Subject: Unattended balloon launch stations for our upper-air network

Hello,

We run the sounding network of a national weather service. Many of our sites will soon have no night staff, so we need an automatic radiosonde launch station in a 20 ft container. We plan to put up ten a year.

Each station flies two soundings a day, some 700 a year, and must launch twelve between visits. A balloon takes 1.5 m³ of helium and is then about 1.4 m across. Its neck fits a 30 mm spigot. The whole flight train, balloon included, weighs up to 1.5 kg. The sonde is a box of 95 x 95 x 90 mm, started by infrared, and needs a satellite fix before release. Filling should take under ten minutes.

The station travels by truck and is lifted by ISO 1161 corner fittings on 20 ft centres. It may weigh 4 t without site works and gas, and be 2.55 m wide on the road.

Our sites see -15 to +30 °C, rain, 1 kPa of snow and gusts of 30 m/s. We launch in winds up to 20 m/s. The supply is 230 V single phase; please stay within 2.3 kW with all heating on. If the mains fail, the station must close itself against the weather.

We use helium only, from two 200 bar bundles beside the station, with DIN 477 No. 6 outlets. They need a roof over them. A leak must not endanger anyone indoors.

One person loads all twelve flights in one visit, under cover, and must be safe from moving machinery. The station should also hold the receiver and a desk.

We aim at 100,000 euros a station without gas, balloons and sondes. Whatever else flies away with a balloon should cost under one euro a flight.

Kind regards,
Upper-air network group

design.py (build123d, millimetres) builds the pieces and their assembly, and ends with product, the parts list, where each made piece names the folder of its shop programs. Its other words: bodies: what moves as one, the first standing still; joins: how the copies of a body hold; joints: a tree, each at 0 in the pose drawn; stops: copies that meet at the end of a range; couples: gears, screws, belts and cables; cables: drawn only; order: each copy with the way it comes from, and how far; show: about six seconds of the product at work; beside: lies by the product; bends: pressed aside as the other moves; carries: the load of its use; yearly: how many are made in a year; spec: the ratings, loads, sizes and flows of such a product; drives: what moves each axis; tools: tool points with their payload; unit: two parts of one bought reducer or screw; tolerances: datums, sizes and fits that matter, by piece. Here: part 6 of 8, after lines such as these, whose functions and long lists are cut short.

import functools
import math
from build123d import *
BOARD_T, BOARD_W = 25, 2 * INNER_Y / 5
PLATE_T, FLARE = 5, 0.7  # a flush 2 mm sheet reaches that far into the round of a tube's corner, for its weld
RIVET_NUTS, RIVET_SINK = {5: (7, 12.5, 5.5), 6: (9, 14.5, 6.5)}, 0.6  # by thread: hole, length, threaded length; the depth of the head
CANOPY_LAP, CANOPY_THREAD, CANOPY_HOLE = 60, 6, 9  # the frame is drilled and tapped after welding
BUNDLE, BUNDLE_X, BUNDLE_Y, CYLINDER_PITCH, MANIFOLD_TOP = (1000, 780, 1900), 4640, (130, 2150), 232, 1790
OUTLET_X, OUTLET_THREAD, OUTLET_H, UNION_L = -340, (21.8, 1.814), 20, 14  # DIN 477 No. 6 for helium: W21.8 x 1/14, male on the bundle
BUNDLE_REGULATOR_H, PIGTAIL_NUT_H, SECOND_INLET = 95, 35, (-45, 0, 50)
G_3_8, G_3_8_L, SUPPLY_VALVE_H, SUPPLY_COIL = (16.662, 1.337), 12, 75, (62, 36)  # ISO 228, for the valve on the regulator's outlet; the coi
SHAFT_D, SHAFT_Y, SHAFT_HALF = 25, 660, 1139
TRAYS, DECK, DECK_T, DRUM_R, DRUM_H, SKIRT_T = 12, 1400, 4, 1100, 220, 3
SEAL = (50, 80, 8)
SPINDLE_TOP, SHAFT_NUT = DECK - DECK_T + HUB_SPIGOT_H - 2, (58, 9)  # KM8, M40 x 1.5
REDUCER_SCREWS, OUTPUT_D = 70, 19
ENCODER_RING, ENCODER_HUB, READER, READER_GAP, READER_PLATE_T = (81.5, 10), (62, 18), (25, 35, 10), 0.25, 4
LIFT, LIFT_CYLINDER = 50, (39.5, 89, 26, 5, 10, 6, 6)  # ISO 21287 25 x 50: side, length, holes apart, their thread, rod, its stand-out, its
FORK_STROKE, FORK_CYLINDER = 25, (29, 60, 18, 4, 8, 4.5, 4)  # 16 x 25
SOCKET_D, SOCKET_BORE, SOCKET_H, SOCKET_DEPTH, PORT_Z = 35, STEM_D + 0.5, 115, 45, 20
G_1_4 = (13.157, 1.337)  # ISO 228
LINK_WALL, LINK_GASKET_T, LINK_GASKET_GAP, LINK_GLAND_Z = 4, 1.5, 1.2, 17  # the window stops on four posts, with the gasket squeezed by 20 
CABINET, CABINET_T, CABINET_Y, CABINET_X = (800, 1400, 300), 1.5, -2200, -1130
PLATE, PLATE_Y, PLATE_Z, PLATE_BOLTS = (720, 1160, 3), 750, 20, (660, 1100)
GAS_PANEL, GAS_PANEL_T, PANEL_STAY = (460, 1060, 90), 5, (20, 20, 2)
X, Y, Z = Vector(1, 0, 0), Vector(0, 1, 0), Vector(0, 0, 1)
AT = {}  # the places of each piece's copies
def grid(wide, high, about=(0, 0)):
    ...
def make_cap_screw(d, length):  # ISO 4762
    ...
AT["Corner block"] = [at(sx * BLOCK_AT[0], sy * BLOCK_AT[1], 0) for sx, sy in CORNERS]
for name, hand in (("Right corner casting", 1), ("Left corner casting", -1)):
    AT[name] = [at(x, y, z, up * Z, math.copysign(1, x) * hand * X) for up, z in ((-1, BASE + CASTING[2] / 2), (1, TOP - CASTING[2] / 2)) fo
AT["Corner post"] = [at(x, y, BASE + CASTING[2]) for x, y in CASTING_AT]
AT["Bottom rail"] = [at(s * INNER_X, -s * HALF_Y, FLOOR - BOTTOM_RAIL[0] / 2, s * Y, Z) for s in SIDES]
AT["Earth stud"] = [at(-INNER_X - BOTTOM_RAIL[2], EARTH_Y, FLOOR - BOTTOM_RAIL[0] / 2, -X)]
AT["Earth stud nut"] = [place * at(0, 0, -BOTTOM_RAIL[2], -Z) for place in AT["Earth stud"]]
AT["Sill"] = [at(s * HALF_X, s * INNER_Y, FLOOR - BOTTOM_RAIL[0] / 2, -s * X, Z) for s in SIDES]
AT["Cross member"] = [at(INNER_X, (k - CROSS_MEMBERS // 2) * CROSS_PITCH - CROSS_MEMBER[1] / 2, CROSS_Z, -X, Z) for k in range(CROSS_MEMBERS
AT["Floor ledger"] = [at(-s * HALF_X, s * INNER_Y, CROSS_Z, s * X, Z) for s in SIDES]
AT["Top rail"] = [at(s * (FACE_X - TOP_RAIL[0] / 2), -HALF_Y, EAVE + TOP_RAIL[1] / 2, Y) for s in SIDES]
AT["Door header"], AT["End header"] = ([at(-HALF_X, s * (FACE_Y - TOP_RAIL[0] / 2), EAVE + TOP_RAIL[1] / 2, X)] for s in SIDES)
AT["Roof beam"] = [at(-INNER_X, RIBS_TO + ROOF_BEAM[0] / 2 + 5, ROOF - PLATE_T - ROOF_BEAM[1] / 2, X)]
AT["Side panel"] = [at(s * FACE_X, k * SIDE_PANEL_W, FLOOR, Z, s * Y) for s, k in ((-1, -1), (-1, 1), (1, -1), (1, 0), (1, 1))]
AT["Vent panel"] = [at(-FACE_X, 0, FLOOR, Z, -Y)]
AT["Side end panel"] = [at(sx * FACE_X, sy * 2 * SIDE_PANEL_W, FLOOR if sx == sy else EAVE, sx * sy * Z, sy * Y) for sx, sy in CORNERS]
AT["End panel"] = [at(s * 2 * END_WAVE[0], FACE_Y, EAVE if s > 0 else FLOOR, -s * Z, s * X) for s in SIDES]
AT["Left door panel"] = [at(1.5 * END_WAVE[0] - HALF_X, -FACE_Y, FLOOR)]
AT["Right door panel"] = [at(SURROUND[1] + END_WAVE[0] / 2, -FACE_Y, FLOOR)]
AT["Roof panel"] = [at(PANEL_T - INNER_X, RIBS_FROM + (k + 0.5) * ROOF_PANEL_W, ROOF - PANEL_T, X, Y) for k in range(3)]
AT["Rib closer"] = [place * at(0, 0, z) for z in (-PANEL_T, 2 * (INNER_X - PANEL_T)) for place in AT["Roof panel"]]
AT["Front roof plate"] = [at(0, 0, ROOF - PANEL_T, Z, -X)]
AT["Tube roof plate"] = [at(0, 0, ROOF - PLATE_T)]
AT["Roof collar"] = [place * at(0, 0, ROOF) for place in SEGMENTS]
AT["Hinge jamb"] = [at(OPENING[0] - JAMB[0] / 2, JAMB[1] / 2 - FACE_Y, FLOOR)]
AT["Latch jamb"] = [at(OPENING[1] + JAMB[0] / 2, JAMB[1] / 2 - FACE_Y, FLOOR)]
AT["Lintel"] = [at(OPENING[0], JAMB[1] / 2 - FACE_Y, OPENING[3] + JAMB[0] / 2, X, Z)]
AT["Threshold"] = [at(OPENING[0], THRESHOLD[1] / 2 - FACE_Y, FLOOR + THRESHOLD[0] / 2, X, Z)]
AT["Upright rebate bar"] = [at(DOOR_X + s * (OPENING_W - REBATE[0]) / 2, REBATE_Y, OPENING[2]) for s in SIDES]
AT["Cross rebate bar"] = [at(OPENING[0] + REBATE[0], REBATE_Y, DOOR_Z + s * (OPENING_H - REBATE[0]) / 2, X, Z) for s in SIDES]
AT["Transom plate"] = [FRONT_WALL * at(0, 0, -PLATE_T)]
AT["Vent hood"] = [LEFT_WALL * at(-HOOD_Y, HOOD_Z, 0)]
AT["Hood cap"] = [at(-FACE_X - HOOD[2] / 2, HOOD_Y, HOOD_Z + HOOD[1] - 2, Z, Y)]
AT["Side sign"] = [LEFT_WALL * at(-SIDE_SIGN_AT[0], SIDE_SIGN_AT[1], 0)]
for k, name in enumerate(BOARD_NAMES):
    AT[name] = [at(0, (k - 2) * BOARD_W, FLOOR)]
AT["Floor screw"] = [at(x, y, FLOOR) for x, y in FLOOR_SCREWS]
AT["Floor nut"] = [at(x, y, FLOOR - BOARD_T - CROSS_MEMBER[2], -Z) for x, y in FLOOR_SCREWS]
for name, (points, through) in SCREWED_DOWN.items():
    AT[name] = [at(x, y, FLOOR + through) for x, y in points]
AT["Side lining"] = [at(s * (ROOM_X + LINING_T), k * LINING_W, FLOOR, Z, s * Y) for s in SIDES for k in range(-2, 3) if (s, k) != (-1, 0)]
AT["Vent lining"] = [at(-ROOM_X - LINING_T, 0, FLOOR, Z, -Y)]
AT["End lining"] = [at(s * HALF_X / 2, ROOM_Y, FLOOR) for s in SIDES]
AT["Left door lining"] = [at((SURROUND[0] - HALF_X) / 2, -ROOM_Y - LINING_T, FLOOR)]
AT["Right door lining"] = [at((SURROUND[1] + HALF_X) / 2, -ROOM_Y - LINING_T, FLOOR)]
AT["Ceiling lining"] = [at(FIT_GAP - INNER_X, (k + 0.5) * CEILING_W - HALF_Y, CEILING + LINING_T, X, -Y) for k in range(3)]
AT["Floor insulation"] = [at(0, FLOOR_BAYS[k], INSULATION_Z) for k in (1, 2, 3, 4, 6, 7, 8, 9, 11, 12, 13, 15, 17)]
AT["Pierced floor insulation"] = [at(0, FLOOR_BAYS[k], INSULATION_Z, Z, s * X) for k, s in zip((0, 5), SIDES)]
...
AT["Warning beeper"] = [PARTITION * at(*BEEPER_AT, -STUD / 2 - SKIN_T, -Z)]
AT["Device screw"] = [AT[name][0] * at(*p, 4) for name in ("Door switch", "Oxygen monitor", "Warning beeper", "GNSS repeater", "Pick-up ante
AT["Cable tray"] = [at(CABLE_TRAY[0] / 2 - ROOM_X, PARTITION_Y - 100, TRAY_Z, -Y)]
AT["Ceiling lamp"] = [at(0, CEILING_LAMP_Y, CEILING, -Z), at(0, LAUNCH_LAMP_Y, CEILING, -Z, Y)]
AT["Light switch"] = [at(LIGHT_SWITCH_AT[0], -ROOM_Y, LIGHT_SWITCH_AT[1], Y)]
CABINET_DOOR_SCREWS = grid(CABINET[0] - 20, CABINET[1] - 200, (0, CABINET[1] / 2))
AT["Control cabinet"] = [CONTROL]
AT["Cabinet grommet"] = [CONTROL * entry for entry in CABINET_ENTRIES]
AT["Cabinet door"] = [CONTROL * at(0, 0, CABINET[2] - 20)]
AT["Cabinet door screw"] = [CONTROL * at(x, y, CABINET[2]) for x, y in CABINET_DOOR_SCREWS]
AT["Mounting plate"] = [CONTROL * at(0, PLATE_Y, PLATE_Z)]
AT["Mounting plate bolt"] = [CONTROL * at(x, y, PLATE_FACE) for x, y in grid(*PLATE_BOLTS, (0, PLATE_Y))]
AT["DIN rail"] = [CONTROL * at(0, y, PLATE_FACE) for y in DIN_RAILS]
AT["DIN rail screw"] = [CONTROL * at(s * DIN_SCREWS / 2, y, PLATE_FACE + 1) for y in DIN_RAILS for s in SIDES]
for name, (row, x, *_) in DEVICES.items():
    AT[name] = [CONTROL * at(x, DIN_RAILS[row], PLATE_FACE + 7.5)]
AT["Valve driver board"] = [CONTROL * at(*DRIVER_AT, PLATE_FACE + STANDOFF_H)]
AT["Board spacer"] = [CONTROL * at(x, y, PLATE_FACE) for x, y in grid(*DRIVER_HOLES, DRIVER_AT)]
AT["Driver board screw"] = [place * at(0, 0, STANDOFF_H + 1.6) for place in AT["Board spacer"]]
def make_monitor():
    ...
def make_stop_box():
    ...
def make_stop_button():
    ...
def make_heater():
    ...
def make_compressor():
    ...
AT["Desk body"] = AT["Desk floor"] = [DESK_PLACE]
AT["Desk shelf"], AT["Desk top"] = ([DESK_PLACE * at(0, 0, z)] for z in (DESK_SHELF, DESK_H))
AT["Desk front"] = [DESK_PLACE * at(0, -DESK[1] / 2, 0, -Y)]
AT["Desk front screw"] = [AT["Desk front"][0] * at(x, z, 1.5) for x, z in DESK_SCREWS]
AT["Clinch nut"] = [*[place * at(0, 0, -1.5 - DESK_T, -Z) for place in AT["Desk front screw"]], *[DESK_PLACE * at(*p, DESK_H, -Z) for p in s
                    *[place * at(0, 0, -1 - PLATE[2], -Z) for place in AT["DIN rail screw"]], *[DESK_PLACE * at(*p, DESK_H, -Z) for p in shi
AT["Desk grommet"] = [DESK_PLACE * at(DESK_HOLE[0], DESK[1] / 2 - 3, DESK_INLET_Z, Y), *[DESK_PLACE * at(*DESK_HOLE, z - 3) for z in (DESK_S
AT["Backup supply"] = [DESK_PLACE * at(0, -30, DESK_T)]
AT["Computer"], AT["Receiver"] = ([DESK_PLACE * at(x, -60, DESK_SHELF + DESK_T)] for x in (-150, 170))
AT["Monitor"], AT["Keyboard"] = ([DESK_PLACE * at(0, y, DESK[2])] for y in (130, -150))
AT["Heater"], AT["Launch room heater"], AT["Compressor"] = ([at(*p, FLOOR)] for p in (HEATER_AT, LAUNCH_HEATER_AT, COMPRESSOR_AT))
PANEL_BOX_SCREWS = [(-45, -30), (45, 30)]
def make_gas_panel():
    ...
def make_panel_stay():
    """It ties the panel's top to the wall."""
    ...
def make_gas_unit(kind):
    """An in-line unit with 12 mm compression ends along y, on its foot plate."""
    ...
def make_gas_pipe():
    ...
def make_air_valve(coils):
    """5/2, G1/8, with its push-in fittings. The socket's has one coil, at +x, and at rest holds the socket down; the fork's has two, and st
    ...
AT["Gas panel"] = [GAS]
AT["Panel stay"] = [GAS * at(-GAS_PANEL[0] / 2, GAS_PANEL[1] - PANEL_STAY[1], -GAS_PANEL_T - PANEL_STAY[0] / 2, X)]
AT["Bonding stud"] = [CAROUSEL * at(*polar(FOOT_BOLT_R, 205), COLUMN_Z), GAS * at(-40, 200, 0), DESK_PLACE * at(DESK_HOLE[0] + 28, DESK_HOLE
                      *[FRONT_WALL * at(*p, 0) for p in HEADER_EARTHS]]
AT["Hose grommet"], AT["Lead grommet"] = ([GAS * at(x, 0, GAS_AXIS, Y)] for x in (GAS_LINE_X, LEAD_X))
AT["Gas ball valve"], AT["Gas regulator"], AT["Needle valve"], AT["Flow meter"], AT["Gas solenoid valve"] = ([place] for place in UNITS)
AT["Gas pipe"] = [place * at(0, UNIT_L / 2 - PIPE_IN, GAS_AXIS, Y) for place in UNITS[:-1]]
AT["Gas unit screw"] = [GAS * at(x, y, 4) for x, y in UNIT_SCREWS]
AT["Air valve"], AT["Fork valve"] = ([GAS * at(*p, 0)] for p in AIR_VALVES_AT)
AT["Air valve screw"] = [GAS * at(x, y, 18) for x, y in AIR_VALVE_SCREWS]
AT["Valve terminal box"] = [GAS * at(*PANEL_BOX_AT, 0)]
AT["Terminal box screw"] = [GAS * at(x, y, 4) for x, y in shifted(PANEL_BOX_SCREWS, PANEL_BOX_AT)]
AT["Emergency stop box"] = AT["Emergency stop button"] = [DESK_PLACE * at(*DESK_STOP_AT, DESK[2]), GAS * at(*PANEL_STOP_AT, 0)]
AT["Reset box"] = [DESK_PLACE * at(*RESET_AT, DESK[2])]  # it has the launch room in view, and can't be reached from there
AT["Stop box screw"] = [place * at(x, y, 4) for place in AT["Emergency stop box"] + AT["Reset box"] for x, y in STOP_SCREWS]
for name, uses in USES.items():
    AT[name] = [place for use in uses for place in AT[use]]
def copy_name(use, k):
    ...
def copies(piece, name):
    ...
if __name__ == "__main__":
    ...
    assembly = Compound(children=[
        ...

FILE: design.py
        *copies(make_housing(440, 400, 180), "Backup supply"),  # Backup supply
        *copies(make_housing(300, 340, 100), "Computer"),  # Computer
        *copies(make_housing(260, 300, 90), "Receiver"),  # Receiver
        *copies(make_monitor(), "Monitor"),  # Monitor
        *copies(make_housing(400, 140, 22), "Keyboard"),  # Keyboard
        *copies(make_heater(), "Heater"),  # Heater
        *copies(make_heater(), "Launch room heater"),  # Launch room heater
        *copies(make_compressor(), "Compressor"),  # Compressor
        *copies(make_gas_panel(), "Gas panel"),  # Gas panel
        *copies(make_panel_stay(), "Panel stay"),  # Panel stay
        *copies(make_grommet(12.4, 20, GAS_PANEL_T), "Hose grommet"),  # Hose grommet
        *copies(make_grommet(5.4, 10, GAS_PANEL_T), "Lead grommet"),  # Lead grommet
        *copies(make_gas_unit("ball valve"), "Gas ball valve"),  # Gas ball valve
        *copies(make_gas_unit("regulator"), "Gas regulator"),  # Gas regulator
        *copies(make_gas_unit("solenoid valve"), "Gas solenoid valve"),  # Gas solenoid valve
        *copies(make_gas_unit("needle valve"), "Needle valve"),  # Needle valve
        *copies(make_gas_unit("flow meter"), "Flow meter"),  # Flow meter
        *copies(make_gas_pipe(), "Gas pipe"),  # Gas pipe
        *copies(make_air_valve(1), "Air valve"),  # Air valve
        *copies(make_air_valve(2), "Fork valve"),  # Fork valve
        *copies(make_cap_screw(3, 25), "Air valve screw"),  # Air valve screw
        *copies(make_wall_box(120, 90, 60, PANEL_BOX_SCREWS), "Valve terminal box"),  # Valve terminal box
        *copies(make_jog_box(), "Jog box"),  # Jog box
        *copies(make_stop_box(), "Emergency stop box"),  # Emergency stop box
        *copies(make_stop_button(), "Emergency stop button"),  # Emergency stop button
        *copies(make_stop_box(), "Reset box"),  # Reset box
    ])

S235, S355, DC01, DX51D, C45 = "mild steel S235", "structural steel S355", "steel DC01", "galvanised steel DX51D", "steel C45"
AL5052, AL6061, AL6063 = "aluminium 5052-H32", "aluminium 6061-T6", "aluminium 6063-T6"
SS304, SS303, POM, PLYWOOD = "stainless steel 304", "stainless steel 303", "acetal (POM)", "plywood"
GREEN, ROOF_GREEN, WHITE, BLACK, LID_GREY = "#173d2c paint", "#25594a paint", "white paint", "black paint", "#dde2e6 paint"
MACHINE_GREY, CABINET_GREY, MOTOR_GREY = "#7b8288 paint", "#cfd2cf paint", "#4f6577 paint"
INOX, ALUMINIUM, RUBBER = "stainless steel", "aluminium", "black rubber"
WHITE_PLASTIC, GREY_PLASTIC, BLACK_PLASTIC = "white plastic", "#b9bcbd plastic", "black plastic"
LID_GEARMOTOR_NAME = "worm gearbox 60:1 with IEC 63 induction motor, 230 V 180 W 1350 rpm 1.27 N m, and 4 N m spring brake with hand release, hexagon socket in the shaft's end, IP66"
ESCAPE_LOCK_NAME = "quarter-turn escape lock M22 with pin tumblers, detents and a quarter turn of lost motion"
ENCODER_NAME = "absolute magnetic ring encoder, 18 bit, bore 50, with reader, 24 V, RS-485, IP67"
CAROUSEL_GEARMOTOR_NAME = "two-stage worm gearbox 200:1 with slip clutch and IEC 56 induction motor, 230 V 90 W 1340 rpm 0.64 N m"


def made(folder, material, finish, **words):
    return {"folder": folder, "material": material, "finish": finish, **words}


def bought(name, material=None, finish=None, grams=None, **words):
    return {key: value for key, value in {"bought": name, "material": material, "finish": finish, "grams": grams, **words}.items() if value}


def threads(d, pitch, spans, male=False):
    return [{"male": male, "d": d, "pitch": pitch, "from": list(a), "to": list(b)} for a, b in spans]


def rivet_nut_thread(d):
    _, long, thread = RIVET_NUTS[d]
    return threads(d, {5: 0.8, 6: 1}[d], [((0, 0, thread - long), (0, 0, -long))])


def spindle_thread(d, pitch, tongue_z):
    return threads(d, pitch, [((0, 0, tongue_z - SQUARE_L), (0, 0, tongue_z - SQUARE_L + SPINDLE_THREAD_L))])


def cylinder_threads(sizes):
    side, long, apart, d, *_ = sizes
    feet = threads(d, {4: 0.7, 5: 0.8}[d], [((x, y, 0), (x, y, 2 * d)) for x, y in grid(apart, apart)])
    return feet + threads(5, 0.8, [((0, -side / 2, z), (0, 4.5 - side / 2, z)) for z in (6, long - 6)])


def rod_threads(sizes):
    _, long, _, _, _, out, d = sizes
    return threads(d, {4: 0.7, 6: 1}[d], [((0, 0, long + out), (0, 0, long + out - 2 * d - 2))])


PIECES = {
    "Corner block": bought("precast concrete foundation block 500 x 500 x 280", "concrete", "#8f8d86 paint", 160000),
    "Right corner casting": bought("ISO 1161 corner casting, right hand", "cast steel", GREEN, 11500),
    "Left corner casting": bought("ISO 1161 corner casting, left hand", "cast steel", GREEN, 11500),
    "Corner post": made("corner_post", S235, GREEN),
    "Bottom rail": made("bottom_rail", S235, GREEN),
    "Earth stud": bought("ISO4017 M8x16", finish=INOX),
    "Earth stud nut": bought("ISO7040 M8", finish=INOX),
    "Sill": made("sill", S235, GREEN),
    "Cross member": made("cross_member", S235, GREEN),
    "Floor ledger": made("floor_ledger", S235, GREEN),
    "Top rail": made("top_rail", S235, GREEN),
    "Door header": made("door_header", S235, GREEN),
    "End header": made("end_header", S235, GREEN),
    "Roof beam": made("roof_beam", S235, GREEN),
    "Side panel": made("side_panel", S235, GREEN),
    "Side end panel": made("side_end_panel", S235, GREEN),
    "Vent panel": made("vent_panel", S235, GREEN),
    "End panel": made("end_panel", S235, GREEN),
    "Left door panel": made("left_door_panel", S235, GREEN),
    "Right door panel": made("right_door_panel", S235, GREEN),
    "Roof panel": made("roof_panel", S235, ROOF_GREEN),
    "Rib closer": made("rib_closer", S235, ROOF_GREEN),
    "Front roof plate": made("front_roof_plate", S235, ROOF_GREEN),
    "Tube roof plate": made("tube_roof_plate", S235, ROOF_GREEN),
    "Roof collar": made("roof_collar", S235, GREEN),
    "Hinge jamb": made("hinge_jamb", S235, GREEN),
    "Latch jamb": made("latch_jamb", S235, GREEN),
    "Lintel": made("lintel", S235, GREEN),
    "Threshold": made("threshold", S235, GREEN),
    "Upright rebate bar": made("upright_rebate_bar", S235, GREEN),
    "Cross rebate bar": made("cross_rebate_bar", S235, GREEN),
    "Transom plate": made("transom_plate", S235, GREEN),
    "Vent hood": made("vent_hood", S235, "#6f7672 paint"),
    "Hood cap": made("hood_cap", S235, "#c9cdcb paint"),
    "Side sign": made("side_sign", AL5052, WHITE),
    "Door floor board": made("door_floor_board", PLYWOOD, "#7d8284 paint"),

    "Cabinet floor board": made("cabinet_floor_board", PLYWOOD, "#7d8284 paint"),
    "Partition floor board": made("partition_floor_board", PLYWOOD, "#7d8284 paint"),
    "Pedestal floor board": made("pedestal_floor_board", PLYWOOD, "#7d8284 paint"),
    "End floor board": made("end_floor_board", PLYWOOD, "#7d8284 paint"),
    "Floor screw": bought("ISO10642 M6x40", finish=INOX),
    "Floor nut": bought("ISO7040 M6", finish=INOX),
    "Floor insulation": bought("foil-faced PU insulation board 80 mm, 2300 x 248", "PU foam", ALUMINIUM, 1600),
    "Pierced floor insulation": bought("foil-faced PU insulation board 80 mm, 2300 x 248, with a hole of 162", "PU foam", ALUMINIUM, 1580),
    "End floor insulation": bought("foil-faced PU insulation board 80 mm, 2100 x 225", "PU foam", ALUMINIUM, 1330),
    "Gas floor insulation": bought("foil-faced PU insulation board 80 mm, 2300 x 248, with holes for the gas hose and a lead", "PU foam", ALUMINIUM, 1580),
    "Drain floor insulation": bought("foil-faced PU insulation board 80 mm, 2300 x 248, with holes for the drain and two nuts", "PU foam", ALUMINIUM, 1580),
    "Pedestal floor insulation": bought("foil-faced PU insulation board 80 mm, 2300 x 248, with holes for two nuts", "PU foam", ALUMINIUM, 1580),
    "Floor vent": bought("closable floor vent 150 with insect mesh, 115 cm2 free", "ASA", GREY_PLASTIC, 200),
    "Side lining": bought("steel-faced PU sandwich panel 40 mm, 1138 x 2592", "steel-faced PU foam", WHITE, 26500),
    "Vent lining": bought("steel-faced PU sandwich panel 40 mm, 1138 x 2592, with vent slots", "steel-faced PU foam", WHITE, 26400),
    "End lining": bought("steel-faced PU sandwich panel 40 mm, 1049 x 2592", "steel-faced PU foam", WHITE, 24400),
    "Left door lining": bought("steel-faced PU sandwich panel 40 mm, 754 x 2592", "steel-faced PU foam", WHITE, 17600),
    "Right door lining": bought("steel-faced PU sandwich panel 40 mm, 379 x 2592", "steel-faced PU foam", WHITE, 8800),
    "Ceiling lining": bought("steel-faced PU sandwich panel 40 mm, 1118 x 2294", "steel-faced PU foam", WHITE, 23100),
    "Front corner lining": bought("steel-faced PU sandwich panel 40 mm, 1145 x 1153, cut round the tube", "steel-faced PU foam", WHITE, 4000),
    "Gland corner lining": bought("steel-faced PU sandwich panel 40 mm, 1145 x 1153, cut round the tube, with a hole of 70", "steel-faced PU foam", WHITE, 3950),
    "Rear corner lining": bought("steel-faced PU sandwich panel 40 mm, 1145 x 1215, cut round the tube", "steel-faced PU foam", WHITE, 4500),
    "Door stile": made("door_stile", AL6063, ALUMINIUM),
    "Door rail": made("door_rail", AL6063, ALUMINIUM),
    "Hinge rail": made("hinge_rail", AL6063, ALUMINIUM),
    "Outer skin": made("outer_skin", AL5052, GREEN),
    "Inner skin": made("inner_skin", AL5052, WHITE),
    "Door core": bought("rigid PU insulation board 40 mm", "PU foam", "#d8cf9a plastic", 2200),
    "Barrel sleeve": made("barrel_sleeve", AL6063, ALUMINIUM),
    "Door seal": bought("hollow EPDM bulb seal 24 x 16, wall 1.5, vulcanised frame", "rubber EPDM", RUBBER, 720),
    "Hinge leaf": bought("stainless strap hinge 250", SS304, INOX, 600),
    "Hinge strap": bought("stainless strap hinge 250", SS304, INOX, 1100),
    "Hinge rivet nut": bought("blind rivet nut M6, small countersunk head, sheet 0.5-3, sealed, stainless", SS304, INOX, 3.4, threads=rivet_nut_thread(6)),
    "Leaf screw": bought("ISO4762 M6x20", finish=INOX),
    "Screw M6x25": bought("ISO4762 M6x25", finish=INOX),
    "Latch barrel": bought("quarter-turn lever latch M22 with detents", "zinc", BLACK, 280, threads=threads(22, 1.5, [((0, 0, 0), (0, 0, BARREL_END))], male=True)),
    "Door handle": bought("quarter-turn lever latch M22 with detents", "zinc", BLACK, 380, threads=spindle_thread(6, 1, TONGUE_Z)),
    "Latch tongue": bought("latch tongue with inside lever, square 8", SS304, INOX, 440),
    "Tongue screw": bought("ISO4017 M6x20", finish=INOX),
    "Lock cylinder": bought(ESCAPE_LOCK_NAME, "zinc", BLACK, 370, threads=threads(22, 1.5, [((0, 0, 0), (0, 0, LOCK_TONGUE_Z + 0.1))], male=True)),
    "Lock plug": bought(ESCAPE_LOCK_NAME, "brass", "nickel", 70),
    "Lock spindle": bought(ESCAPE_LOCK_NAME, "brass", "nickel", 40, threads=spindle_thread(6, 1, LOCK_TONGUE_Z)),
    "Barrel nut": bought("thin lock nut M22 x 1.5", SS304, INOX, 19, threads=threads(22, 1.5, [((0, 0, 0), (0, 0, 6))])),
    "Door sign": made("door_sign", AL5052, WHITE),
    "Mast socket": made("mast_socket", S235, GREEN),
    "Mast": made("mast", AL6063, ALUMINIUM),
    "Mast screw": bought("ISO4017 M8x20", finish=INOX),
    "Mast screw nut": bought("ISO4032 M8", finish=INOX),
    "Sensor arm": made("sensor_arm", AL6063, ALUMINIUM),
    "Wind mast": made("wind_mast", AL6063, ALUMINIUM),
    "Dome antenna": bought("400 MHz telemetry antenna in a radome, with mast clamp", "ASA", WHITE_PLASTIC, 3200, threads=threads(6, 1, [((0, -CLAMP_R, CLAMP_SCREW_Z), (0, -32, CLAMP_SCREW_Z))])),
    "Whip antenna": bought("400-406 MHz omnidirectional antenna, with mast clamp", "glass fibre", WHITE_PLASTIC, 900, threads=threads(6, 1, [((0, -CLAMP_R, CLAMP_SCREW_Z), (0, -27, CLAMP_SCREW_Z))])),
    "Wind sensor": bought("ultrasonic wind sensor 24 V, with mast clamp", "ASA", "#8b9096 plastic", 600, threads=threads(6, 1, [((0, -WIND_CLAMP_R, CLAMP_SCREW_Z), (0, -24, CLAMP_SCREW_Z))])),
    "Radiation shield": bought("temperature and humidity sensor in a radiation shield", "ASA", WHITE_PLASTIC, 600, threads=threads(8, 1.25, [((0, 0, 0), (0, 0, 16))])),
    "Shield screw": bought("ISO4762 M8x16", finish=INOX),
    "Clamp screw": bought("ISO4026 M6x8", finish=INOX),
    "GNSS antenna": bought("GNSS antenna with adhesive foot", "ASA", WHITE_PLASTIC, 400),
    "Mobile antenna": bought("LTE puck antenna IP67 with adhesive foot", "ASA", WHITE_PLASTIC, 110),
    "Door lamp": bought("LED floodlight 230 V 20 W IP65", "aluminium", BLACK, 1100),
    "Screw M5x10": bought("ISO4762 M5x10", finish=INOX),
    "Lamp grommet": bought("rubber grommet 7 x 10", "rubber EPDM", RUBBER, 0.6),
    "Antenna box": bought("junction box IP66 with surge arresters for three coaxial lines and for 24 V and RS-485", "PC", GREY_PLASTIC, 700),
    "Arrester box": bought("coaxial surge arrester in an IP66 box", "PC", GREY_PLASTIC, 400),
    "Mains inlet": bought("CEE wall inlet 230 V 16 A IP67 with plug", "PA6", "#1f3a8f plastic", 1800),
    "Wall box rivet nut": bought("blind rivet nut M5, small countersunk head, sheet 0.5-3, sealed, stainless", SS304, INOX, 1.7, threads=rivet_nut_thread(5)),
    "Screw M5x16": bought("ISO4762 M5x16", finish=INOX),
    "Short tapping screw": bought("TAPPING 4.8x16", finish=INOX),
    "Wall stop": bought("rubber door stop 40 x 60", "rubber NR", RUBBER, 80),
    "Step foot": made("step_foot", AL5052, ALUMINIUM),
    "Step back leg": made("step_back_leg", AL6063, ALUMINIUM),
    "Step front leg": made("step_front_leg", AL6063, ALUMINIUM),
    "Step top bar": made("step_top_bar", AL6063, ALUMINIUM),
    "Step low bar": made("step_low_bar", AL6063, ALUMINIUM),
    "Step bearer": made("step_bearer", AL6063, ALUMINIUM),
    "Step stringer": made("step_stringer", AL6063, ALUMINIUM),
    "Step brace": made("step_brace", AL6063, ALUMINIUM),
    "Top tread": made("top_tread", AL5052, ALUMINIUM),
    "Low tread": made("low_tread", AL5052, ALUMINIUM),
    "Canopy foot": made("canopy_foot", S235, GREEN),
    "Short canopy post": made("short_canopy_post", S235, GREEN),
    "Tall canopy post": made("tall_canopy_post", S235, GREEN),
    "Canopy beam": made("canopy_beam", S235, GREEN),
    "Canopy rafter": made("canopy_rafter", S235, GREEN),
    "Canopy purlin": made("canopy_purlin", S235, GREEN),
    "Canopy sheet": made("canopy_sheet", DX51D, "#9fc0dc paint"),
    "Canopy screw": bought("hexagon roofing screw M6 x 16 with a captive 19 mm sealing washer, stainless", SS304, INOX, 8, threads=threads(CANOPY_THREAD, 1, [((0, 0, 0), (0, 0, -14))], male=True)),
    "Anchor": bought("wedge anchor M12 x 110 with washer and nut", SS304, INOX, 48),
    "Bundle frame": bought("helium cylinder bundle 12 x 50 l, 200 bar", S235, "#c9cacc paint", 150000),
    "Bundle cylinders": bought("helium cylinder bundle 12 x 50 l, 200 bar", "alloy steel 42CrMo4", "#55555c paint", 750000, threads=threads(*OUTLET_THREAD, [((OUTLET_X, 0, MANIFOLD_TOP), (OUTLET_X, 0, MANIFOLD_TOP + OUTLET_H))], male=True)),
    "Bundle regulator": bought("helium regulator 200 to 10 bar, 30 m3/h, DIN 477 No. 6 union nut, two inlets with check valves, gauges and relief valve", "brass", "nickel", 1700, threads=threads(*OUTLET_THREAD, [((0, 0, 0), (0, 0, -UNION_L))])
                               + threads(*G_3_8, [((0, 0, BUNDLE_REGULATOR_H), (0, 0, BUNDLE_REGULATOR_H - G_3_8_L))], male=True)),
    "Pigtail nut": bought("DIN 477 No. 6 union nut with nipple, on a 300 bar pigtail hose", "brass", "nickel", 150, threads=threads(*OUTLET_THREAD, [((0, 0, 0), (0, 0, -UNION_L))])),
    "Supply valve": bought("2/2 gas solenoid valve, normally closed, 16 bar, G3/8 inlet and 12 mm compression outlet, 24 V 8 W, IP65", "brass", "brass", 750, threads=threads(*G_3_8, [((0, 0, 0), (0, 0, G_3_8_L))])),
    "Upper tube segment": made("upper_tube_segment", AL5052, WHITE),
    "Lower tube segment": made("lower_tube_segment", AL5052, WHITE),
    "Window segment": made("window_segment", AL5052, WHITE),
    "Tube flange": made("tube_flange", AL5052, GREEN),
    "Tube bolt": bought("ISO4017 M10x25", finish=INOX),
    "Large washer": bought("large washer ISO7093 M10, 30 x 2.5", SS304, INOX, 12),
    "Tube gasket": bought("EPDM flange gasket 2130 x 2010 x 3, 24 holes", "rubber EPDM", RUBBER, 1500),
    "Long window trim": bought("EPDM edge trim 9 x 14 for 3 mm sheet, 1570 long", "rubber EPDM", RUBBER, 180),
    "Short window trim": bought("EPDM edge trim 9 x 14 for 3 mm sheet, 672 long", "rubber EPDM", RUBBER, 75),
    "Foot trim": bought("EPDM edge trim 9 x 14 for 3 mm sheet, 6280 long", "rubber EPDM", RUBBER, 720),
    "Rim trim": bought("EPDM edge trim with bulb, endless, for 3 mm sheet", "rubber EPDM", RUBBER, 5500),
    "Lid rail": made("lid_rail", S235, GREEN),
    "Rail bracket": made("rail_bracket", S235, GREEN),
    "End stop": made("end_stop", S235, GREEN),
    "End stop screw": bought("ISO4017 M8x35", finish=INOX),
    "Lock nut M8": bought("ISO7040 M8", finish=INOX),
    "Buffer": bought("rubber buffer 30 x 30 with M8 stud", "rubber NR", RUBBER, 40, threads=threads(8, 1.25, [((0, 0, 0), (0, 0, -20))], male=True)),
    "Switch stand": made("switch_stand", S235, GREEN),
    "Lid limit switch": bought("inductive limit switch M12 x 1, quasi-flush, range 6 mm, 24 V PNP, IP67", "brass", "nickel", 35, threads=threads(12, 1, [((0, 0, 0), (0, 0, 58))], male=True)),
    "Carriage side bar": made("carriage_side_bar", S235, GREEN),
    "Carriage cross bar": made("carriage_cross_bar", S235, GREEN),
    "Carriage post": made("carriage_post", S235, GREEN),
    "Carriage low bar": made("carriage_low_bar", S235, GREEN),
    "Carriage brace": made("carriage_brace", S235, GREEN),
    "Roller cheek": made("roller_cheek", S235, GREEN),
    "Keeper cheek": made("keeper_cheek", S235, GREEN),
    "Keeper pad": made("keeper_pad", POM, BLACK_PLASTIC),
    "Pad screw": bought("ISO10642 M4x12", finish=INOX),
    "Rack hanger": made("rack_hanger", S235, GREEN),
    "Rack": made("rack", SS304, INOX),
    "Flanged roller": made("flanged_roller", SS303, INOX),
    "Plain roller": made("plain_roller", SS303, INOX),
    "Roller inner ring": bought("BEARING 6001"),
    "Roller outer ring": bought("BEARING 6001"),
    "Bearing spacer": made("bearing_spacer", SS303, INOX),
    "Axle shim": bought("shim ring DIN 988 12 x 18 x 1", SS304, INOX, 1.1),  # chosen from 0.5 to 1.5 to fill the room between the cheeks
    "Axle bolt": bought("ISO4017 M12x70", finish=INOX),
    "Axle nut": bought("ISO7040 M12", finish=INOX),
    "Lid middle panel": made("lid_middle_panel", AL5052, LID_GREY),
    "Lid end panel": made("lid_end_panel", AL5052, LID_GREY),
    "Lid gable": made("lid_gable", AL5052, GREEN),
    "Lid purlin": made("lid_purlin", AL5052, LID_GREY),
    "Lid side skirt": made("lid_side_skirt", AL5052, GREEN),
    "Lid end skirt": made("lid_end_skirt", AL5052, GREEN),
    "Lid brush": bought("strip brush with sealing film, 40 bristles, in a flexible holder for 2 mm sheet, 6300 long", "PA6", BLACK_PLASTIC, 900),
    "Ridge foam": bought("self-adhesive closed-cell insulating foam 25 mm, cut to 576 x 1986", "foam", BLACK_PLASTIC, 1300),
    "Wing foam": bought("self-adhesive closed-cell insulating foam 25 mm, cut to 383 x 1564", "foam", BLACK_PLASTIC, 520),
    "Lid rivet nut": bought("blind rivet nut M6, small countersunk head, sheet 2-4.5, sealed, stainless", SS304, INOX, 3.4, threads=rivet_nut_thread(6)),
    "Wing screw": bought("ISO4762 M6x18", finish=INOX),
    "Lid washer": bought("large washer ISO7093 M6, 18 x 1.6", SS304, INOX, 2.8),
    "Lid shim": bought("stainless shim 30 x 30, hole 6.6, chosen from 1 to 8 thick", SS304, INOX, 27),
    "Cross shaft": made("cross_shaft", SS304, INOX),
    "Pinion": made("pinion", C45, "zinc steel"),
    "Pinion key": bought("parallel key DIN 6885 A 8 x 7 x 32", C45, "steel", 13),
    "Shaft key": bought("parallel key DIN 6885 A 8 x 7 x 50", C45, "steel", 21),
    "Set screw M6x8": bought("ISO4026 M6x8"),
    "Pillow block": bought("pillow block bearing UCP205, shaft 25", "cast iron", GREEN, 700),
    "Pillow block ring": bought("pillow block bearing UCP205, shaft 25", "bearing steel 100Cr6", "steel", 130, threads=threads(5, 0.8, [((0, -SHAFT_D / 2, GRUB_Z), (0, -16.85, GRUB_Z))])),
    "Grub screw": bought("ISO4026 M5x5"),
    "Pillow block washer": bought("ISO7089 M10", finish=INOX),
    "Pillow block bolt": bought("ISO4017 M10x40", finish=INOX),
    "Lock nut M10": bought("ISO7040 M10", finish=INOX),
    "Bearing stand": made("bearing_stand", S235, GREEN),
    "Motor stand": made("motor_stand", S235, GREEN),
    "Bearing shim": made("bearing_shim", SS304, INOX),
    "Gearbox shim": made("gearbox_shim", SS304, INOX),
    "Lid motor": bought(LID_GEARMOTOR_NAME, "aluminium", MOTOR_GREY, 3700),
    "Lid motor cowl": bought(LID_GEARMOTOR_NAME, S235, BLACK, 400),
    "Lid brake": bought(LID_GEARMOTOR_NAME, S235, "zinc steel", 900),
    "Lid rotor": bought(LID_GEARMOTOR_NAME, C45, "steel", 600),
    "Lid reducer": bought(LID_GEARMOTOR_NAME, "aluminium", MOTOR_GREY, 2600),
    "Lid worm wheel": bought(LID_GEARMOTOR_NAME, "phosphor bronze", "bronze", 1100),
    "Lid reducer screw": bought("ISO4017 M8x30", finish=INOX),
    "Roof gland": bought("cable gland M32 x 1.5 IP68, multi-hole insert", "PA6", BLACK_PLASTIC, 35, threads=threads(32, 1.5, [((0, 0, 0), (0, 0, -PLATE_T - 10))], male=True)),
    "Floor gland": bought("cable gland M32 x 1.5 IP68, long thread, two-hole insert", "PA6", BLACK_PLASTIC, 50, threads=threads(32, 1.5, [((0, 0, 0), (0, 0, -BOARD_T - CABINET_T - 10))], male=True)),
    "Gland nut": bought("gland lock nut M32 x 1.5", "PA6", BLACK_PLASTIC, 5, threads=threads(32, 1.5, [((0, 0, 0), (0, 0, 7))])),
    "Drip pan": made("drip_pan", SS304, INOX),
    "Pan rim": made("pan_rim", SS304, INOX),
    "Drain": bought("stainless drain outlet 30 with flange", SS304, INOX, 230),
    "Foot ring": made("foot_ring", S235, MACHINE_GREY),
    "Pedestal shell": made("pedestal_shell", S235, MACHINE_GREY),
    "Pedestal cover": made("pedestal_cover", S235, MACHINE_GREY),
    "Screw M4x6": bought("ISO4762 M4x6", finish=INOX),
    "Pedestal top": made("pedestal_top", S235, MACHINE_GREY),
    "Pedestal bolt": bought("ISO4017 M10x55", finish=INOX),
    "Bearing housing": made("bearing_housing", S355, "zinc steel"),
    "Housing screw": bought("ISO4762 M10x25", finish=INOX),
    "Spindle": made("spindle", C45, "blackened steel"),
    "Taper outer ring": bought("taper roller bearing 30208, 40 x 80 x 19.75", "bearing steel 100Cr6", "ground steel", 139),
    "Taper inner ring": bought("taper roller bearing 30208, 40 x 80 x 19.75", "bearing steel 100Cr6", "ground steel", 281),
    "Lip seal": bought("rotary shaft seal 50 x 80 x 8, type AS", "rubber NBR", RUBBER, 30),
    "Shaft nut": bought("self-locking shaft nut KM8, M40 x 1.5", C45, "blackened steel", 90, threads=threads(40, 1.5, [((0, 0, 0), (0, 0, SHAFT_NUT[1]))])),
    "Hub key": bought("parallel key DIN 6885 A 14 x 9 x 56", C45, "steel", 52),
    "Pulley key": bought("parallel key DIN 6885 A 10 x 8 x 50", C45, "steel", 30),
    "End washer": made("end_washer", SS304, INOX),
    "End bolt with thread lock": bought("ISO4017 M12x25", finish=INOX),
    "Large pulley": bought("timing pulley HTD 8M, 120 teeth, 30 mm belt, bore 35, keyway", "cast iron", "blackened steel", 10000),
    "Small pulley": bought("timing pulley HTD 8M, 24 teeth, 30 mm belt, bore 19, keyway", C45, "blackened steel", 850, threads=threads(6, 1, [((12, 0, SMALL_HUB_Z + 8), (22, 0, SMALL_HUB_Z + 8))])),
    "Timing belt": bought("timing belt HTD 8M, 8 mm pitch, 30 wide, 1120 long", "rubber", RUBBER, 140),
    "Encoder ring": bought(ENCODER_NAME, SS303, INOX, 310, threads=threads(4, 0.7, [(way * SEAL[0] / 2 + Z * ENCODER_SCREWS_Z, way * ENCODER_HUB[0] / 2 + Z * ENCODER_SCREWS_Z) for way in ENCODER_SCREW_WAYS])),
    "Encoder set screw": bought("ISO4026 M4x6", finish=INOX),
    "Encoder reader": bought(ENCODER_NAME, "zinc", BLACK, 32),
    "Reader screw": bought("ISO4762 M3x14", finish=INOX),
    "Reader plate": made("reader_plate", SS304, INOX),
    "Screw M4x10": bought("ISO4762 M4x10", finish=INOX),
    "Sensor nut": bought("thin lock nut M12 x 1", "brass", "nickel", 4.6, threads=threads(12, 1, [((0, 0, 0), (0, 0, 4))])),
    "Sensor distributor": bought("sensor distribution box, 8 keyed M8 sockets, IP67", "PA6", "yellow plastic", 170),
    "Distributor screw": bought("ISO4762 M5x12", finish=INOX),
    "Drive bracket": made("drive_bracket", S235, MACHINE_GREY),
    "Drive bracket washer": bought("ISO7089 M8", finish=INOX),
    "Bolt M8x16": bought("ISO4017 M8x16", finish=INOX),
    "Carousel motor": bought(CAROUSEL_GEARMOTOR_NAME, "aluminium", MOTOR_GREY, 2640),
    "Carousel motor cowl": bought(CAROUSEL_GEARMOTOR_NAME, S235, BLACK, 200),
    "Carousel rotor": bought(CAROUSEL_GEARMOTOR_NAME, C45, "steel", 500),
    "Carousel worm wheel": bought(CAROUSEL_GEARMOTOR_NAME, "phosphor bronze", "bronze", 900),
    "Carousel reducer": bought(CAROUSEL_GEARMOTOR_NAME, "aluminium", MOTOR_GREY, 3000, threads=threads(6, 1, [((x, y, REDUCER_HALF), (x, y, REDUCER_HALF - 14)) for x, y in grid(REDUCER_SCREWS, REDUCER_SCREWS)])),
    "Carousel reducer screw": bought("ISO4762 M6x16", finish=INOX),
    "Hub": made("hub", AL6061, ALUMINIUM),
    "Clamp ring": made("clamp_ring", AL5052, ALUMINIUM),
    "Deck quadrant": made("deck_quadrant", AL5052, ALUMINIUM),
    "Deck rib": made("deck_rib", AL5052, ALUMINIUM),
    "Drum skirt": made("drum_skirt", AL5052, ALUMINIUM),
    "Nozzle seat": made("nozzle_seat", POM, BLACK_PLASTIC),
    "Seat washer": made("seat_washer", SS304, INOX),
    "Seat circlip": bought("circlip DIN 471 40 x 1.75, stainless", "stainless steel 420", INOX, 7),
    "Deck bolt with thread lock": bought("ISO4017 M10x30", finish=INOX),
    "Bolt M8x20": bought("ISO4017 M8x20", finish=INOX),
    "Tray": made("tray", "ABS", WHITE_PLASTIC),
    "Tray cover": made("tray_cover", "PET", "#cfd8dc plastic", flexible=True),
    "Nozzle": made("nozzle", "PP", WHITE_PLASTIC),
    "Check valve": bought("duckbill check valve, rim 15.8 x 3 when free", "silicone", "red silicone", 0.9),
    "Valve retainer": bought("self-locking push-in retaining ring for a bore of 15, stainless", "stainless spring steel 301", INOX, 0.25),
    "Neck collar": bought("balloon neck clamp 34", "PA6", BLACK_PLASTIC, 1.5),
    "Filled balloon": bought("latex sounding balloon 600 g with parachute, filled", "rubber NR", WHITE_PLASTIC, 700),
    "Folded balloon": bought("latex sounding balloon 600 g with parachute, folded", "rubber NR", "#efe9d8 plastic", 700),
    "Radiosonde": bought("radiosonde 400 MHz with unwinder", "foam", WHITE_PLASTIC, 150, prop=True),
    "Head foot": made("head_foot", SS304, INOX),
    "Head column": made("head_column", SS304, INOX),
    "Head shelf": made("head_shelf", SS304, INOX),
    "Fork table": made("fork_table", SS304, INOX),
    "Cylinder lug": made("cylinder_lug", SS304, INOX),
    "Head dowel": bought("ISO2338 6x20", finish=INOX),
    "Head heater": bought("self-limiting PTC heater 230 V 75 W with frost thermostat and thermal cut-out, IP65", "aluminium", ALUMINIUM, 300),
    "Head heater screw": bought("ISO4762 M5x8", finish=INOX),
    "Coupling cylinder": bought("compact air cylinder 25 x 50, double acting, magnetic piston, 295 N at 6 bar", "aluminium", ALUMINIUM, 226, threads=cylinder_threads(LIFT_CYLINDER)),
    "Coupling rod": bought("compact air cylinder 25 x 50, double acting, magnetic piston, 295 N at 6 bar", SS304, INOX, 49, threads=rod_threads(LIFT_CYLINDER)),
    "Release cylinder": bought("compact air cylinder 16 x 25, double acting, magnetic piston, 120 N push and 90 N pull at 6 bar", "aluminium", ALUMINIUM, 95, threads=cylinder_threads(FORK_CYLINDER)),
    "Release rod": bought("compact air cylinder 16 x 25, double acting, magnetic piston, 120 N push and 90 N pull at 6 bar", SS304, INOX, 20, threads=rod_threads(FORK_CYLINDER)),
    "Screw M4x14": bought("ISO4762 M4x14", finish=INOX),
    "Cylinder switch": bought("magnetic cylinder position switch 24 V, with groove clip", "PA6", BLACK_PLASTIC, 1),
    "Air fitting": bought("push-in fitting M5 for 4 mm tube", "brass", "nickel", 5, threads=threads(5, 0.8, [((0, 0, 0), (0, 0, -4))], male=True)),
    "Gas socket": made("gas_socket", SS303, INOX, threads=threads(6, 1, [((0, 0, 0), (0, 0, 8))]) + threads(G_1_4[0], G_1_4[1], [((0, SOCKET_D / 2, GAS_PORT_Z), (0, 7, GAS_PORT_Z))])),
    "Socket stud": bought("ROD M6x16"),
    "Socket O-ring": bought("ORING 19.5x2", "rubber NBR"),
    "Gas fitting": bought("push-in fitting R1/4 for 12 mm hose", "brass", "nickel", 32, threads=threads(G_1_4[0], G_1_4[1], [((0, 0, 0), (0, 0, -8))], male=True)),
    "Guide bush": made("guide_bush", POM, BLACK_PLASTIC),
    "Release fork": made("release_fork", SS304, INOX),
    "Fork bolt": bought("ISO4017 M4x16", finish=INOX),
    "Fork nut": bought("ISO4032 M4", finish=INOX),
    "Fork guide": made("fork_guide", POM, BLACK_PLASTIC),
    "Guide cover": made("guide_cover", SS304, INOX),
    "Guide screw": bought("ISO4762 M5x30", finish=INOX),
    "Link box": made("link_box", "PA12", BLACK_PLASTIC),
    "Infrared link board": made("infrared_link_board", "FR4", "green"),
    "Small tapping screw": bought("TAPPING 2.9x9.5", finish=INOX),
    "Link window": made("link_window", "acrylic", "clear"),
    "Link gasket": made("link_gasket", "silicone", "red silicone"),
    "Link gland": bought("cable gland M12 x 1.5 IP68, long thread", "PA6", BLACK_PLASTIC, 4, threads=threads(12, 1.5, [((0, 0, 0), (0, 0, -LINK_WALL - 10))], male=True)),
    "Link gland nut": bought("gland lock nut M12 x 1.5", "PA6", BLACK_PLASTIC, 0.8, threads=threads(12, 1.5, [((0, 0, 0), (0, 0, 5))])),
    "Sill cleat": made("sill_cleat", AL5052, ALUMINIUM),
    "Latch striker": made("latch_striker", AL5052, ALUMINIUM),
    "Partition beam": made("partition_beam", AL6063, ALUMINIUM),
    "Partition stud": made("partition_stud", AL6063, ALUMINIUM),
    "Partition rail": made("partition_rail", AL6063, ALUMINIUM),
    "Door head rail": made("door_head_rail", AL6063, ALUMINIUM),
    "Long tapping screw": bought("TAPPING 4.8x25", finish=INOX),
    "Wall packer": bought("rigid PVC foam packer strip 40 x 8, 2592 long", "PVC", WHITE_PLASTIC, 460),
    "Ceiling packer": bought("rigid PVC foam packer strip 40 x 8, 1129 long", "PVC", WHITE_PLASTIC, 200),
    "Left partition band": made("left_partition_band", AL5052, MACHINE_GREY),
    "Right partition band": made("right_partition_band", AL5052, MACHINE_GREY),
    "Kick panel": made("kick_panel", AL5052, MACHINE_GREY),
    "Cable transit": bought("rubber cable transit grommet 120 x 50", "rubber EPDM", RUBBER, 35),
    "Partition bonding stud": bought("earth weld stud M6 x 20, aluminium, with nuts and toothed washers", AL5052, ALUMINIUM, 5),
    "Bonding stud": bought("earth weld stud M6 x 20, stainless, with nuts and toothed washers", SS304, INOX, 11),
    "Partition pane": bought("laminated safety glass 6 mm, 1089 x 1696", "glass", "clear", 27700),
    "Door pane": bought("laminated safety glass 6 mm, 953 x 1906", "glass", "clear", 27200),
    "Glazing gasket": bought("EPDM glazing channel 15 x 13 for 6 mm glass, 5750 long", "rubber EPDM", RUBBER, 880),
    "Long glazing bead": made("long_glazing_bead", AL6063, ALUMINIUM),
    "Short glazing bead": made("short_glazing_bead", AL6063, ALUMINIUM),
    "Inner door stile": made("inner_door_stile", AL6063, ALUMINIUM),
    "Inner latch stile": made("inner_latch_stile", AL6063, ALUMINIUM),
    "Inner door rail": made("inner_door_rail", AL6063, ALUMINIUM),
    "Inner door seal": bought("hollow EPDM bulb seal 22 x 9.5, wall 1.5, vulcanised frame", "rubber EPDM", RUBBER, 950),
    "Inner latch barrel": bought("quarter-turn lever latch M16 with detents", "zinc", BLACK, 70, threads=threads(16, 1.5, [((0, 0, 0), (0, 0, INNER_TONGUE_Z + 0.1))], male=True)),
    "Inner handle": bought("quarter-turn lever latch M16 with detents", "zinc", BLACK, 270, threads=spindle_thread(5, 0.8, INNER_TONGUE_Z)),
    "Inner barrel nut": bought("hex lock nut M16x1.5, 19 across flats, 2.8 high", "brass", "nickel", 2.7, threads=threads(16, 1.5, [((0, 0, 0), (0, 0, 2.8))])),
    "Inner tongue": bought("latch tongue with inside lever, square 7", SS304, INOX, 170),
    "Inner tongue screw": bought("ISO4762 M5x20", finish=INOX),
    "Inner hinge pin": bought("aluminium weld-on hinge 16 x 100", AL6061, ALUMINIUM, 50),
    "Inner hinge eye": bought("aluminium weld-on hinge 16 x 100", AL6061, ALUMINIUM, 42),
    "Door stop": bought("rubber door stop 40 x 60", "rubber NR", RUBBER, 80),
    "Door switch": bought("coded magnetic door safety switch, 2 NC, assured on at 8 mm and off at 20", "PA6", "red plastic", 50),
    "Door magnet": bought("coded magnet, self-adhesive", "PA6", "red plastic", 40),
    "Oxygen monitor": bought("oxygen depletion monitor 24 V, with alarm contacts", "aluminium", "yellow paint", 700),
    "Warning beeper": bought("warning sounder 24 V", "PC", "red plastic", 250),
    "Alarm beacon": bought("flashing beacon with sounder 24 V 5 W", "PC", "red plastic", 350),
    "Extract fan": bought("extract fan 24 V 18 W, 300 m3/h free and 160 at 60 Pa, with thermostat, alarm input, back-draught flap and finger guard", "ABS V0", WHITE_PLASTIC, 900),
    "Transfer grille": bought("air transfer grille 300 x 100 with a non-return flap", "ABS", WHITE_PLASTIC, 280),
    "Loading platform": bought("aluminium step platform 600 x 400 x 280, 150 kg, with non-slip tread and feet", AL6063, ALUMINIUM, 4200),
    "GNSS repeater": bought("GNSS repeater with patch antenna, fed through its coaxial lead", "ASA", WHITE_PLASTIC, 300),
    "Pick-up antenna": bought("400-406 MHz panel antenna for the ground check", "ASA", WHITE_PLASTIC, 300),
    "Air dryer": bought("desiccant air dryer with water separator, dew point -40 C, 10 bar, one inlet and two outlets", "aluminium", ALUMINIUM, 1800),
    "Cable tray": bought("galvanised steel cable trunking 130 x 40", DX51D, "zinc steel", 4700),
    "Ceiling lamp": bought("LED batten lamp 230 V 24 W, with adhesive mounts", "PC", WHITE_PLASTIC, 1500),
    "Light switch": bought("two-gang light switch 230 V 10 A in a surface box, IP44, with adhesive mount", "PC", GREY_PLASTIC, 150),
    "Control cabinet": bought("steel control cabinet 800 x 1400 x 300", S235, CABINET_GREY, 30000, threads=threads(8, 1.25, [((x, y, PLATE_Z), (x, y, PLATE_Z - 17)) for x, y in grid(*PLATE_BOLTS, (0, PLATE_Y))]) + threads(5, 0.8, [((x, y, CABINET[2] - 20), (x, y, CABINET[2] - 28)) for x, y in CABINET_DOOR_SCREWS])),
    "Cabinet grommet": bought("rubber cable entry grommet 134 x 114", "rubber EPDM", RUBBER, 50),
    "Cabinet door": bought("vented front for a control cabinet 800 x 1400", S235, CABINET_GREY, 16000),
    "Cabinet door screw": bought("ISO4762 M5x25", finish=INOX),
    "Mounting plate": made("mounting_plate", DX51D, "zinc steel"),
    "Clinch nut": bought("CLINCH M4"),
    "DIN rail": bought("mounting rail EN 60715 35 x 7.5, 640 long", S235, "zinc steel", 230),
    "Main switch": bought("main switch 4-pole 230 V 32 A with door handle and shaft, with rail clip", "PC-ABS V0", "red plastic", 320),
    "Residual current breaker": bought("residual current breaker 230 V 25 A 30 mA, type F, short delay, surge-proof to 3 kA, with a self-testing recloser, with rail clip", "PC-ABS V0", WHITE_PLASTIC, 420),
    "Circuit breakers": bought("seven miniature circuit breakers (fuses) 230 V, 2 to 10 A, with rail clip", "PC-ABS V0", WHITE_PLASTIC, 820),
    "Backup breakers": bought("two residual current circuit breakers (fuses) 230 V, 2 and 6 A, 30 mA, type F, with rail clip", "PC-ABS V0", WHITE_PLASTIC, 420),
    "Surge arrester": bought("surge arrester type 2, 230 V, with rail clip", "PC-ABS V0", GREY_PLASTIC, 220),
    "Power supply": bought("rail power supply 230 V to 24 V 120 W, 5 A, with rail clip", "PC-ABS V0", ALUMINIUM, 700),
    "Contactor pair": bought("two contactors 9 A in series, 24 V coils, with rail clip", "PC-ABS V0", GREY_PLASTIC, 700),
    "Carousel inverter": bought("frequency inverter (motor driver) 230 V 0.18 kW 1.4 A, with safely limited speed, with rail clip", "PC-ABS V0", "#3a3f44 plastic", 700),
    "Lid inverter": bought("frequency inverter (motor driver) 230 V 0.37 kW 2.4 A, with brake output and safe torque off, with rail clip", "PC-ABS V0", "#3a3f44 plastic", 800),
    "Logic controller": bought("programmable logic controller 24 V, 24 inputs, 16 outputs, Ethernet, RS-485, with rail clip", "PC-ABS V0", "#4b5d6b plastic", 550),
    "Router": bought("industrial LTE router 24 V 7 W, four Ethernet ports, with rail clip", "PC-ABS V0", GREY_PLASTIC, 400),
    "Safety relay": bought("two-channel safety relay 24 V with monitored manual reset, with rail clip", "PC-ABS V0", "yellow plastic", 200),
    "Enabling relay": bought("two-hand control safety relay 24 V, type IIIC, with rail clip", "PC-ABS V0", "yellow plastic", 200),
    "Terminal row": bought("row of 80 rail terminals with earth terminals, with rail clip", "PC-ABS V0", "#9aa0a6 plastic", 800),
    "Valve driver board": made("valve_driver_board", "FR4", "green"),
    "Board spacer": bought("nylon spacer sleeve 6 x 3.2 x 10", "PA6", WHITE_PLASTIC, 0.25),
    "Driver board screw": bought("ISO4762 M3x16", finish=INOX),
    "Desk body": made("desk_body", DC01, CABINET_GREY),
    "Desk floor": made("desk_floor", DC01, CABINET_GREY),
    "Desk shelf": made("desk_shelf", DC01, CABINET_GREY),
    "Desk top": made("desk_top", DC01, CABINET_GREY),
    "Desk grommet": bought("rubber grommet 80 x 86", "rubber EPDM", RUBBER, 9),
    "Desk front": made("desk_front", DC01, CABINET_GREY),
    "Backup supply": bought("uninterruptible power supply 230 V 1500 VA, sine wave, with a mains-failure signal", S235, BLACK, 28000),
    "Computer": bought("industrial PC 230 V 60 W", S235, BLACK, 5000),
    "Receiver": bought("radiosonde receiver 400-406 MHz with GNSS receiver and repeater output, 230 V 15 W", "aluminium", ALUMINIUM, 3000),
    "Monitor": bought("monitor 21 inch 230 V 20 W", "ABS", BLACK_PLASTIC, 3500),
    "Keyboard": bought("USB keyboard with touch pad", "ABS", BLACK_PLASTIC, 600),
    "Heater": bought("convector heater 230 V 750 W with thermostat and thermal cut-out", S235, WHITE, 7000),
    "Launch room heater": bought("splash-proof convector heater 230 V 750 W, IP24, with frost thermostat and thermal cut-out", S235, WHITE, 7000),
    "Compressor": bought("oil-free air compressor 230 V 200 W, 12 l receiver, regulator at 6 bar", S235, "#2a5caa paint", 19000),
    "Gas panel": made("gas_panel", SS304, INOX),
    "Panel stay": made("panel_stay", SS304, INOX),
    "Hose grommet": bought("rubber grommet 12 x 20", "rubber EPDM", RUBBER, 2),
    "Lead grommet": bought("rubber grommet 5 x 10", "rubber EPDM", RUBBER, 0.7),
    "Gas ball valve": bought("gas ball valve G1/2 with 12 mm compression ends", "brass", "brass", 700),
    "Gas regulator": bought("filter regulator with pressure gauge and sensor, 10 to 1 bar", "brass", "nickel", 1100),
    "Gas solenoid valve": bought("2/2 gas solenoid valve, normally closed, 24 V 8 W", "brass", "brass", 900),
    "Needle valve": bought("needle valve with locking knob and 12 mm compression ends, set to 200 l/min of helium at 1 bar", "brass", "brass", 600),
    "Flow meter": bought("thermal mass flow meter 300 l/min of helium, 24 V", SS304, "#2a5caa paint", 1100),
    "Gas pipe": made("gas_pipe", SS304, INOX),
    "Air valve": bought("pneumatic solenoid valve 5/2, G1/8, spring return, with exhaust throttles, 24 V 3 W", "aluminium", ALUMINIUM, 160),
    "Fork valve": bought("pneumatic solenoid valve 5/2, G1/8, bistable, with exhaust throttles, two coils 24 V 3 W", "aluminium", ALUMINIUM, 220),
    "Air valve screw": bought("ISO4762 M3x25", finish=INOX),
    "Valve terminal box": bought("terminal box IP66", "PC", GREY_PLASTIC, 350),
    "Jog box": bought("two-hand control box, two shrouded hold-to-run buttons 280 apart, 24 V, IP65", "PC", "yellow plastic", 1100),
    "Emergency stop box": bought("stop switch in a yellow box, latching red mushroom head, 2 NC", "PC", "yellow plastic", 150),
    "Emergency stop button": bought("stop switch in a yellow box, latching red mushroom head, 2 NC", "PC", "red plastic", 18),
    "Reset box": bought("reset push button, flush, in a box, 1 NO", "PC", "#2a5caa plastic", 140),
}

def every(*names):
    return [copy_name(name, k + 1) for name in names for k in range(len(AT[name]))]


# ================================================================ Joins
# Every screw that has no lock nut and turns with, or sits on, a drive, a door or the lid is set with medium thread lock.

EACH, LOADED = "each with each", [(k, k) for k in range(2, TRAYS + 1)]


def joined(how, name, *others):
    """Another piece comes with the pairs of copy numbers that meet; without them, the copies are dealt out evenly."""
    joins = []
    for other, pairs in ((other, None) if isinstance(other, str) else other for other in others):
        a, b = len(AT[name]), len(AT[other])
        if pairs is None:
            pairs = [(k * a // max(a, b) + 1, k * b // max(a, b) + 1) for k in range(max(a, b))]
        if pairs is EACH:
            pairs = [(i + 1, j + 1) for i in range(a) for j in range(b)]
        joins += [[copy_name(name, i), copy_name(other, j), how] for i, j in pairs]
    return joins


JOINS = [
    *joined("weld", "Corner post", ("Right corner casting", [(1, 3), (2, 1), (3, 2), (4, 4)]), ("Left corner casting", [(1, 1), (2, 3), (3, 4), (4, 2)])),
    *joined("weld", "Bottom rail", ("Right corner casting", [(1, 1), (2, 2)]), ("Left corner casting", [(1, 1), (2, 2)]), "Corner post"),
    *joined("weld", "Sill", ("Right corner casting", [(1, 2), (2, 1)]), ("Left corner casting", [(1, 1), (2, 2)]), ("Corner post", [(1, 1), (1, 3), (2, 2), (2, 4)])),
    *joined("weld", "Floor ledger", "Sill"),
    *joined("weld", "Cross member", ("Bottom rail", EACH)),
    *joined("weld", "Top rail", ("Right corner casting", [(1, 3), (2, 4)]), ("Left corner casting", [(1, 3), (2, 4)])),
    *joined("weld", "Door header", ("Right corner casting", [(1, 3)]), ("Left corner casting", [(1, 4)])),
    *joined("weld", "End header", ("Right corner casting", [(1, 4)]), ("Left corner casting", [(1, 3)])),
    *joined("weld", "Roof beam", "Top rail", "Tube roof plate"),
    *joined("weld", "Side panel", ("Bottom rail", [(1, 1), (2, 1), (3, 2), (4, 2), (5, 2)]), ("Top rail", [(1, 1), (2, 1), (3, 2), (4, 2), (5, 2)]), ("Side panel", [(3, 4), (4, 5)]), ("Side end panel", [(1, 1), (2, 2), (3, 3), (5, 4)]), ("Vent panel", [(1, 1), (2, 1)])),
    *joined("weld", "Vent panel", ("Bottom rail", [(1, 1)]), ("Top rail", [(1, 1)]), "Vent hood"),
    *joined("weld", "Side end panel", "Bottom rail", "Top rail", "Corner post"),
    *joined("weld", "End panel", ("Sill", [(1, 2), (2, 2)]), "End header", ("Corner post", [(1, 2), (2, 4)]), ("End panel", [(1, 2)])),
    *joined("weld", "Left door panel", ("Sill", [(1, 1)]), "Door header", ("Corner post", [(1, 1)]), "Hinge jamb"),
    *joined("weld", "Right door panel", ("Sill", [(1, 1)]), "Door header", ("Corner post", [(1, 3)]), "Latch jamb"),
    *joined("weld", "Rib closer", "Top rail", ("Roof panel", [(k + 1, k % 3 + 1) for k in range(6)])),
    *joined("weld", "Roof panel", ("Roof panel", [(1, 2), (2, 3)]), ("Front roof plate", [(1, 1)]), ("Tube roof plate", [(3, 1)])),
    *joined("weld", "Front roof plate", "Top rail", "Door header", ("Right corner casting", [(1, 3)]), ("Left corner casting", [(1, 4)])),
    *joined("weld", "Tube roof plate", "Top rail", "End header", "Roof collar", "Bearing stand", "Motor stand", ("Right corner casting", [(1, 4)]), ("Left corner casting", [(1, 3)])),
    *joined("weld", "Roof collar", ("Roof collar", [(1, 2), (1, 3), (2, 3)])),
    *joined("weld", "Switch stand", ("Top rail", [(1, 2), (2, 2)])),
    *joined("weld", "Hinge jamb", ("Sill", [(1, 1)]), "Door header", "Lintel", "Threshold"),
    *joined("weld", "Latch jamb", ("Sill", [(1, 1)]), "Door header", "Lintel", "Threshold"),
    *joined("weld", "Threshold", ("Sill", [(1, 1)])),
    *joined("weld", "Upright rebate bar", ("Hinge jamb", [(1, 1)]), ("Latch jamb", [(2, 1)]), ("Cross rebate bar", EACH)),
    *joined("weld", "Cross rebate bar", ("Threshold", [(1, 1)]), ("Lintel", [(2, 1)])),
    *joined("weld", "Transom plate", "Hinge jamb", "Latch jamb", "Lintel", "Door header"),
    *joined("weld", "Hood cap", "Vent hood"),
    *joined("weld", "Mast socket", "Door header"),
    *joined("weld", "Rail bracket", "Top rail", "Lid rail"),
    *joined("weld", "Door stile", ("Door rail", EACH), ("Hinge rail", [(1, 1), (1, 2)])),
    *joined("weld", "Sensor arm", ("Mast", [(1, 2)]), "Wind mast"),
    *joined("weld", "Step back leg", ("Step foot", [(1, 1), (2, 2)]), "Step top bar", "Step low bar"),
    *joined("weld", "Step front leg", ("Step foot", [(1, 3), (2, 4)]), "Step low bar"),
    *joined("weld", "Step stringer", "Step top bar", "Low tread"),
    *joined("weld", "Step brace", "Step top bar", "Step low bar"),
    *joined("weld", "Step bearer", ("Step top bar", [(3, 1), (3, 2), (4, 1), (4, 2), (5, 1), (5, 2)]), ("Step low bar", [(1, 1), (1, 2), (2, 1), (2, 2)])),
    *joined("weld", "Top tread", "Step top bar", ("Step bearer", [(1, 3), (1, 4), (1, 5)])),
    *joined("weld", "Low tread", "Step low bar", ("Step bearer", [(1, 1), (1, 2)])),
    *joined("weld", "Short canopy post", ("Canopy foot", [(1, 1), (2, 2)]), ("Canopy beam", [(1, 1), (2, 1)])),
    *joined("weld", "Tall canopy post", ("Canopy foot", [(1, 3), (2, 4)]), ("Canopy beam", [(1, 2), (2, 2)])),
    *joined("weld", "Canopy rafter", ("Canopy beam", EACH), "Canopy purlin"),
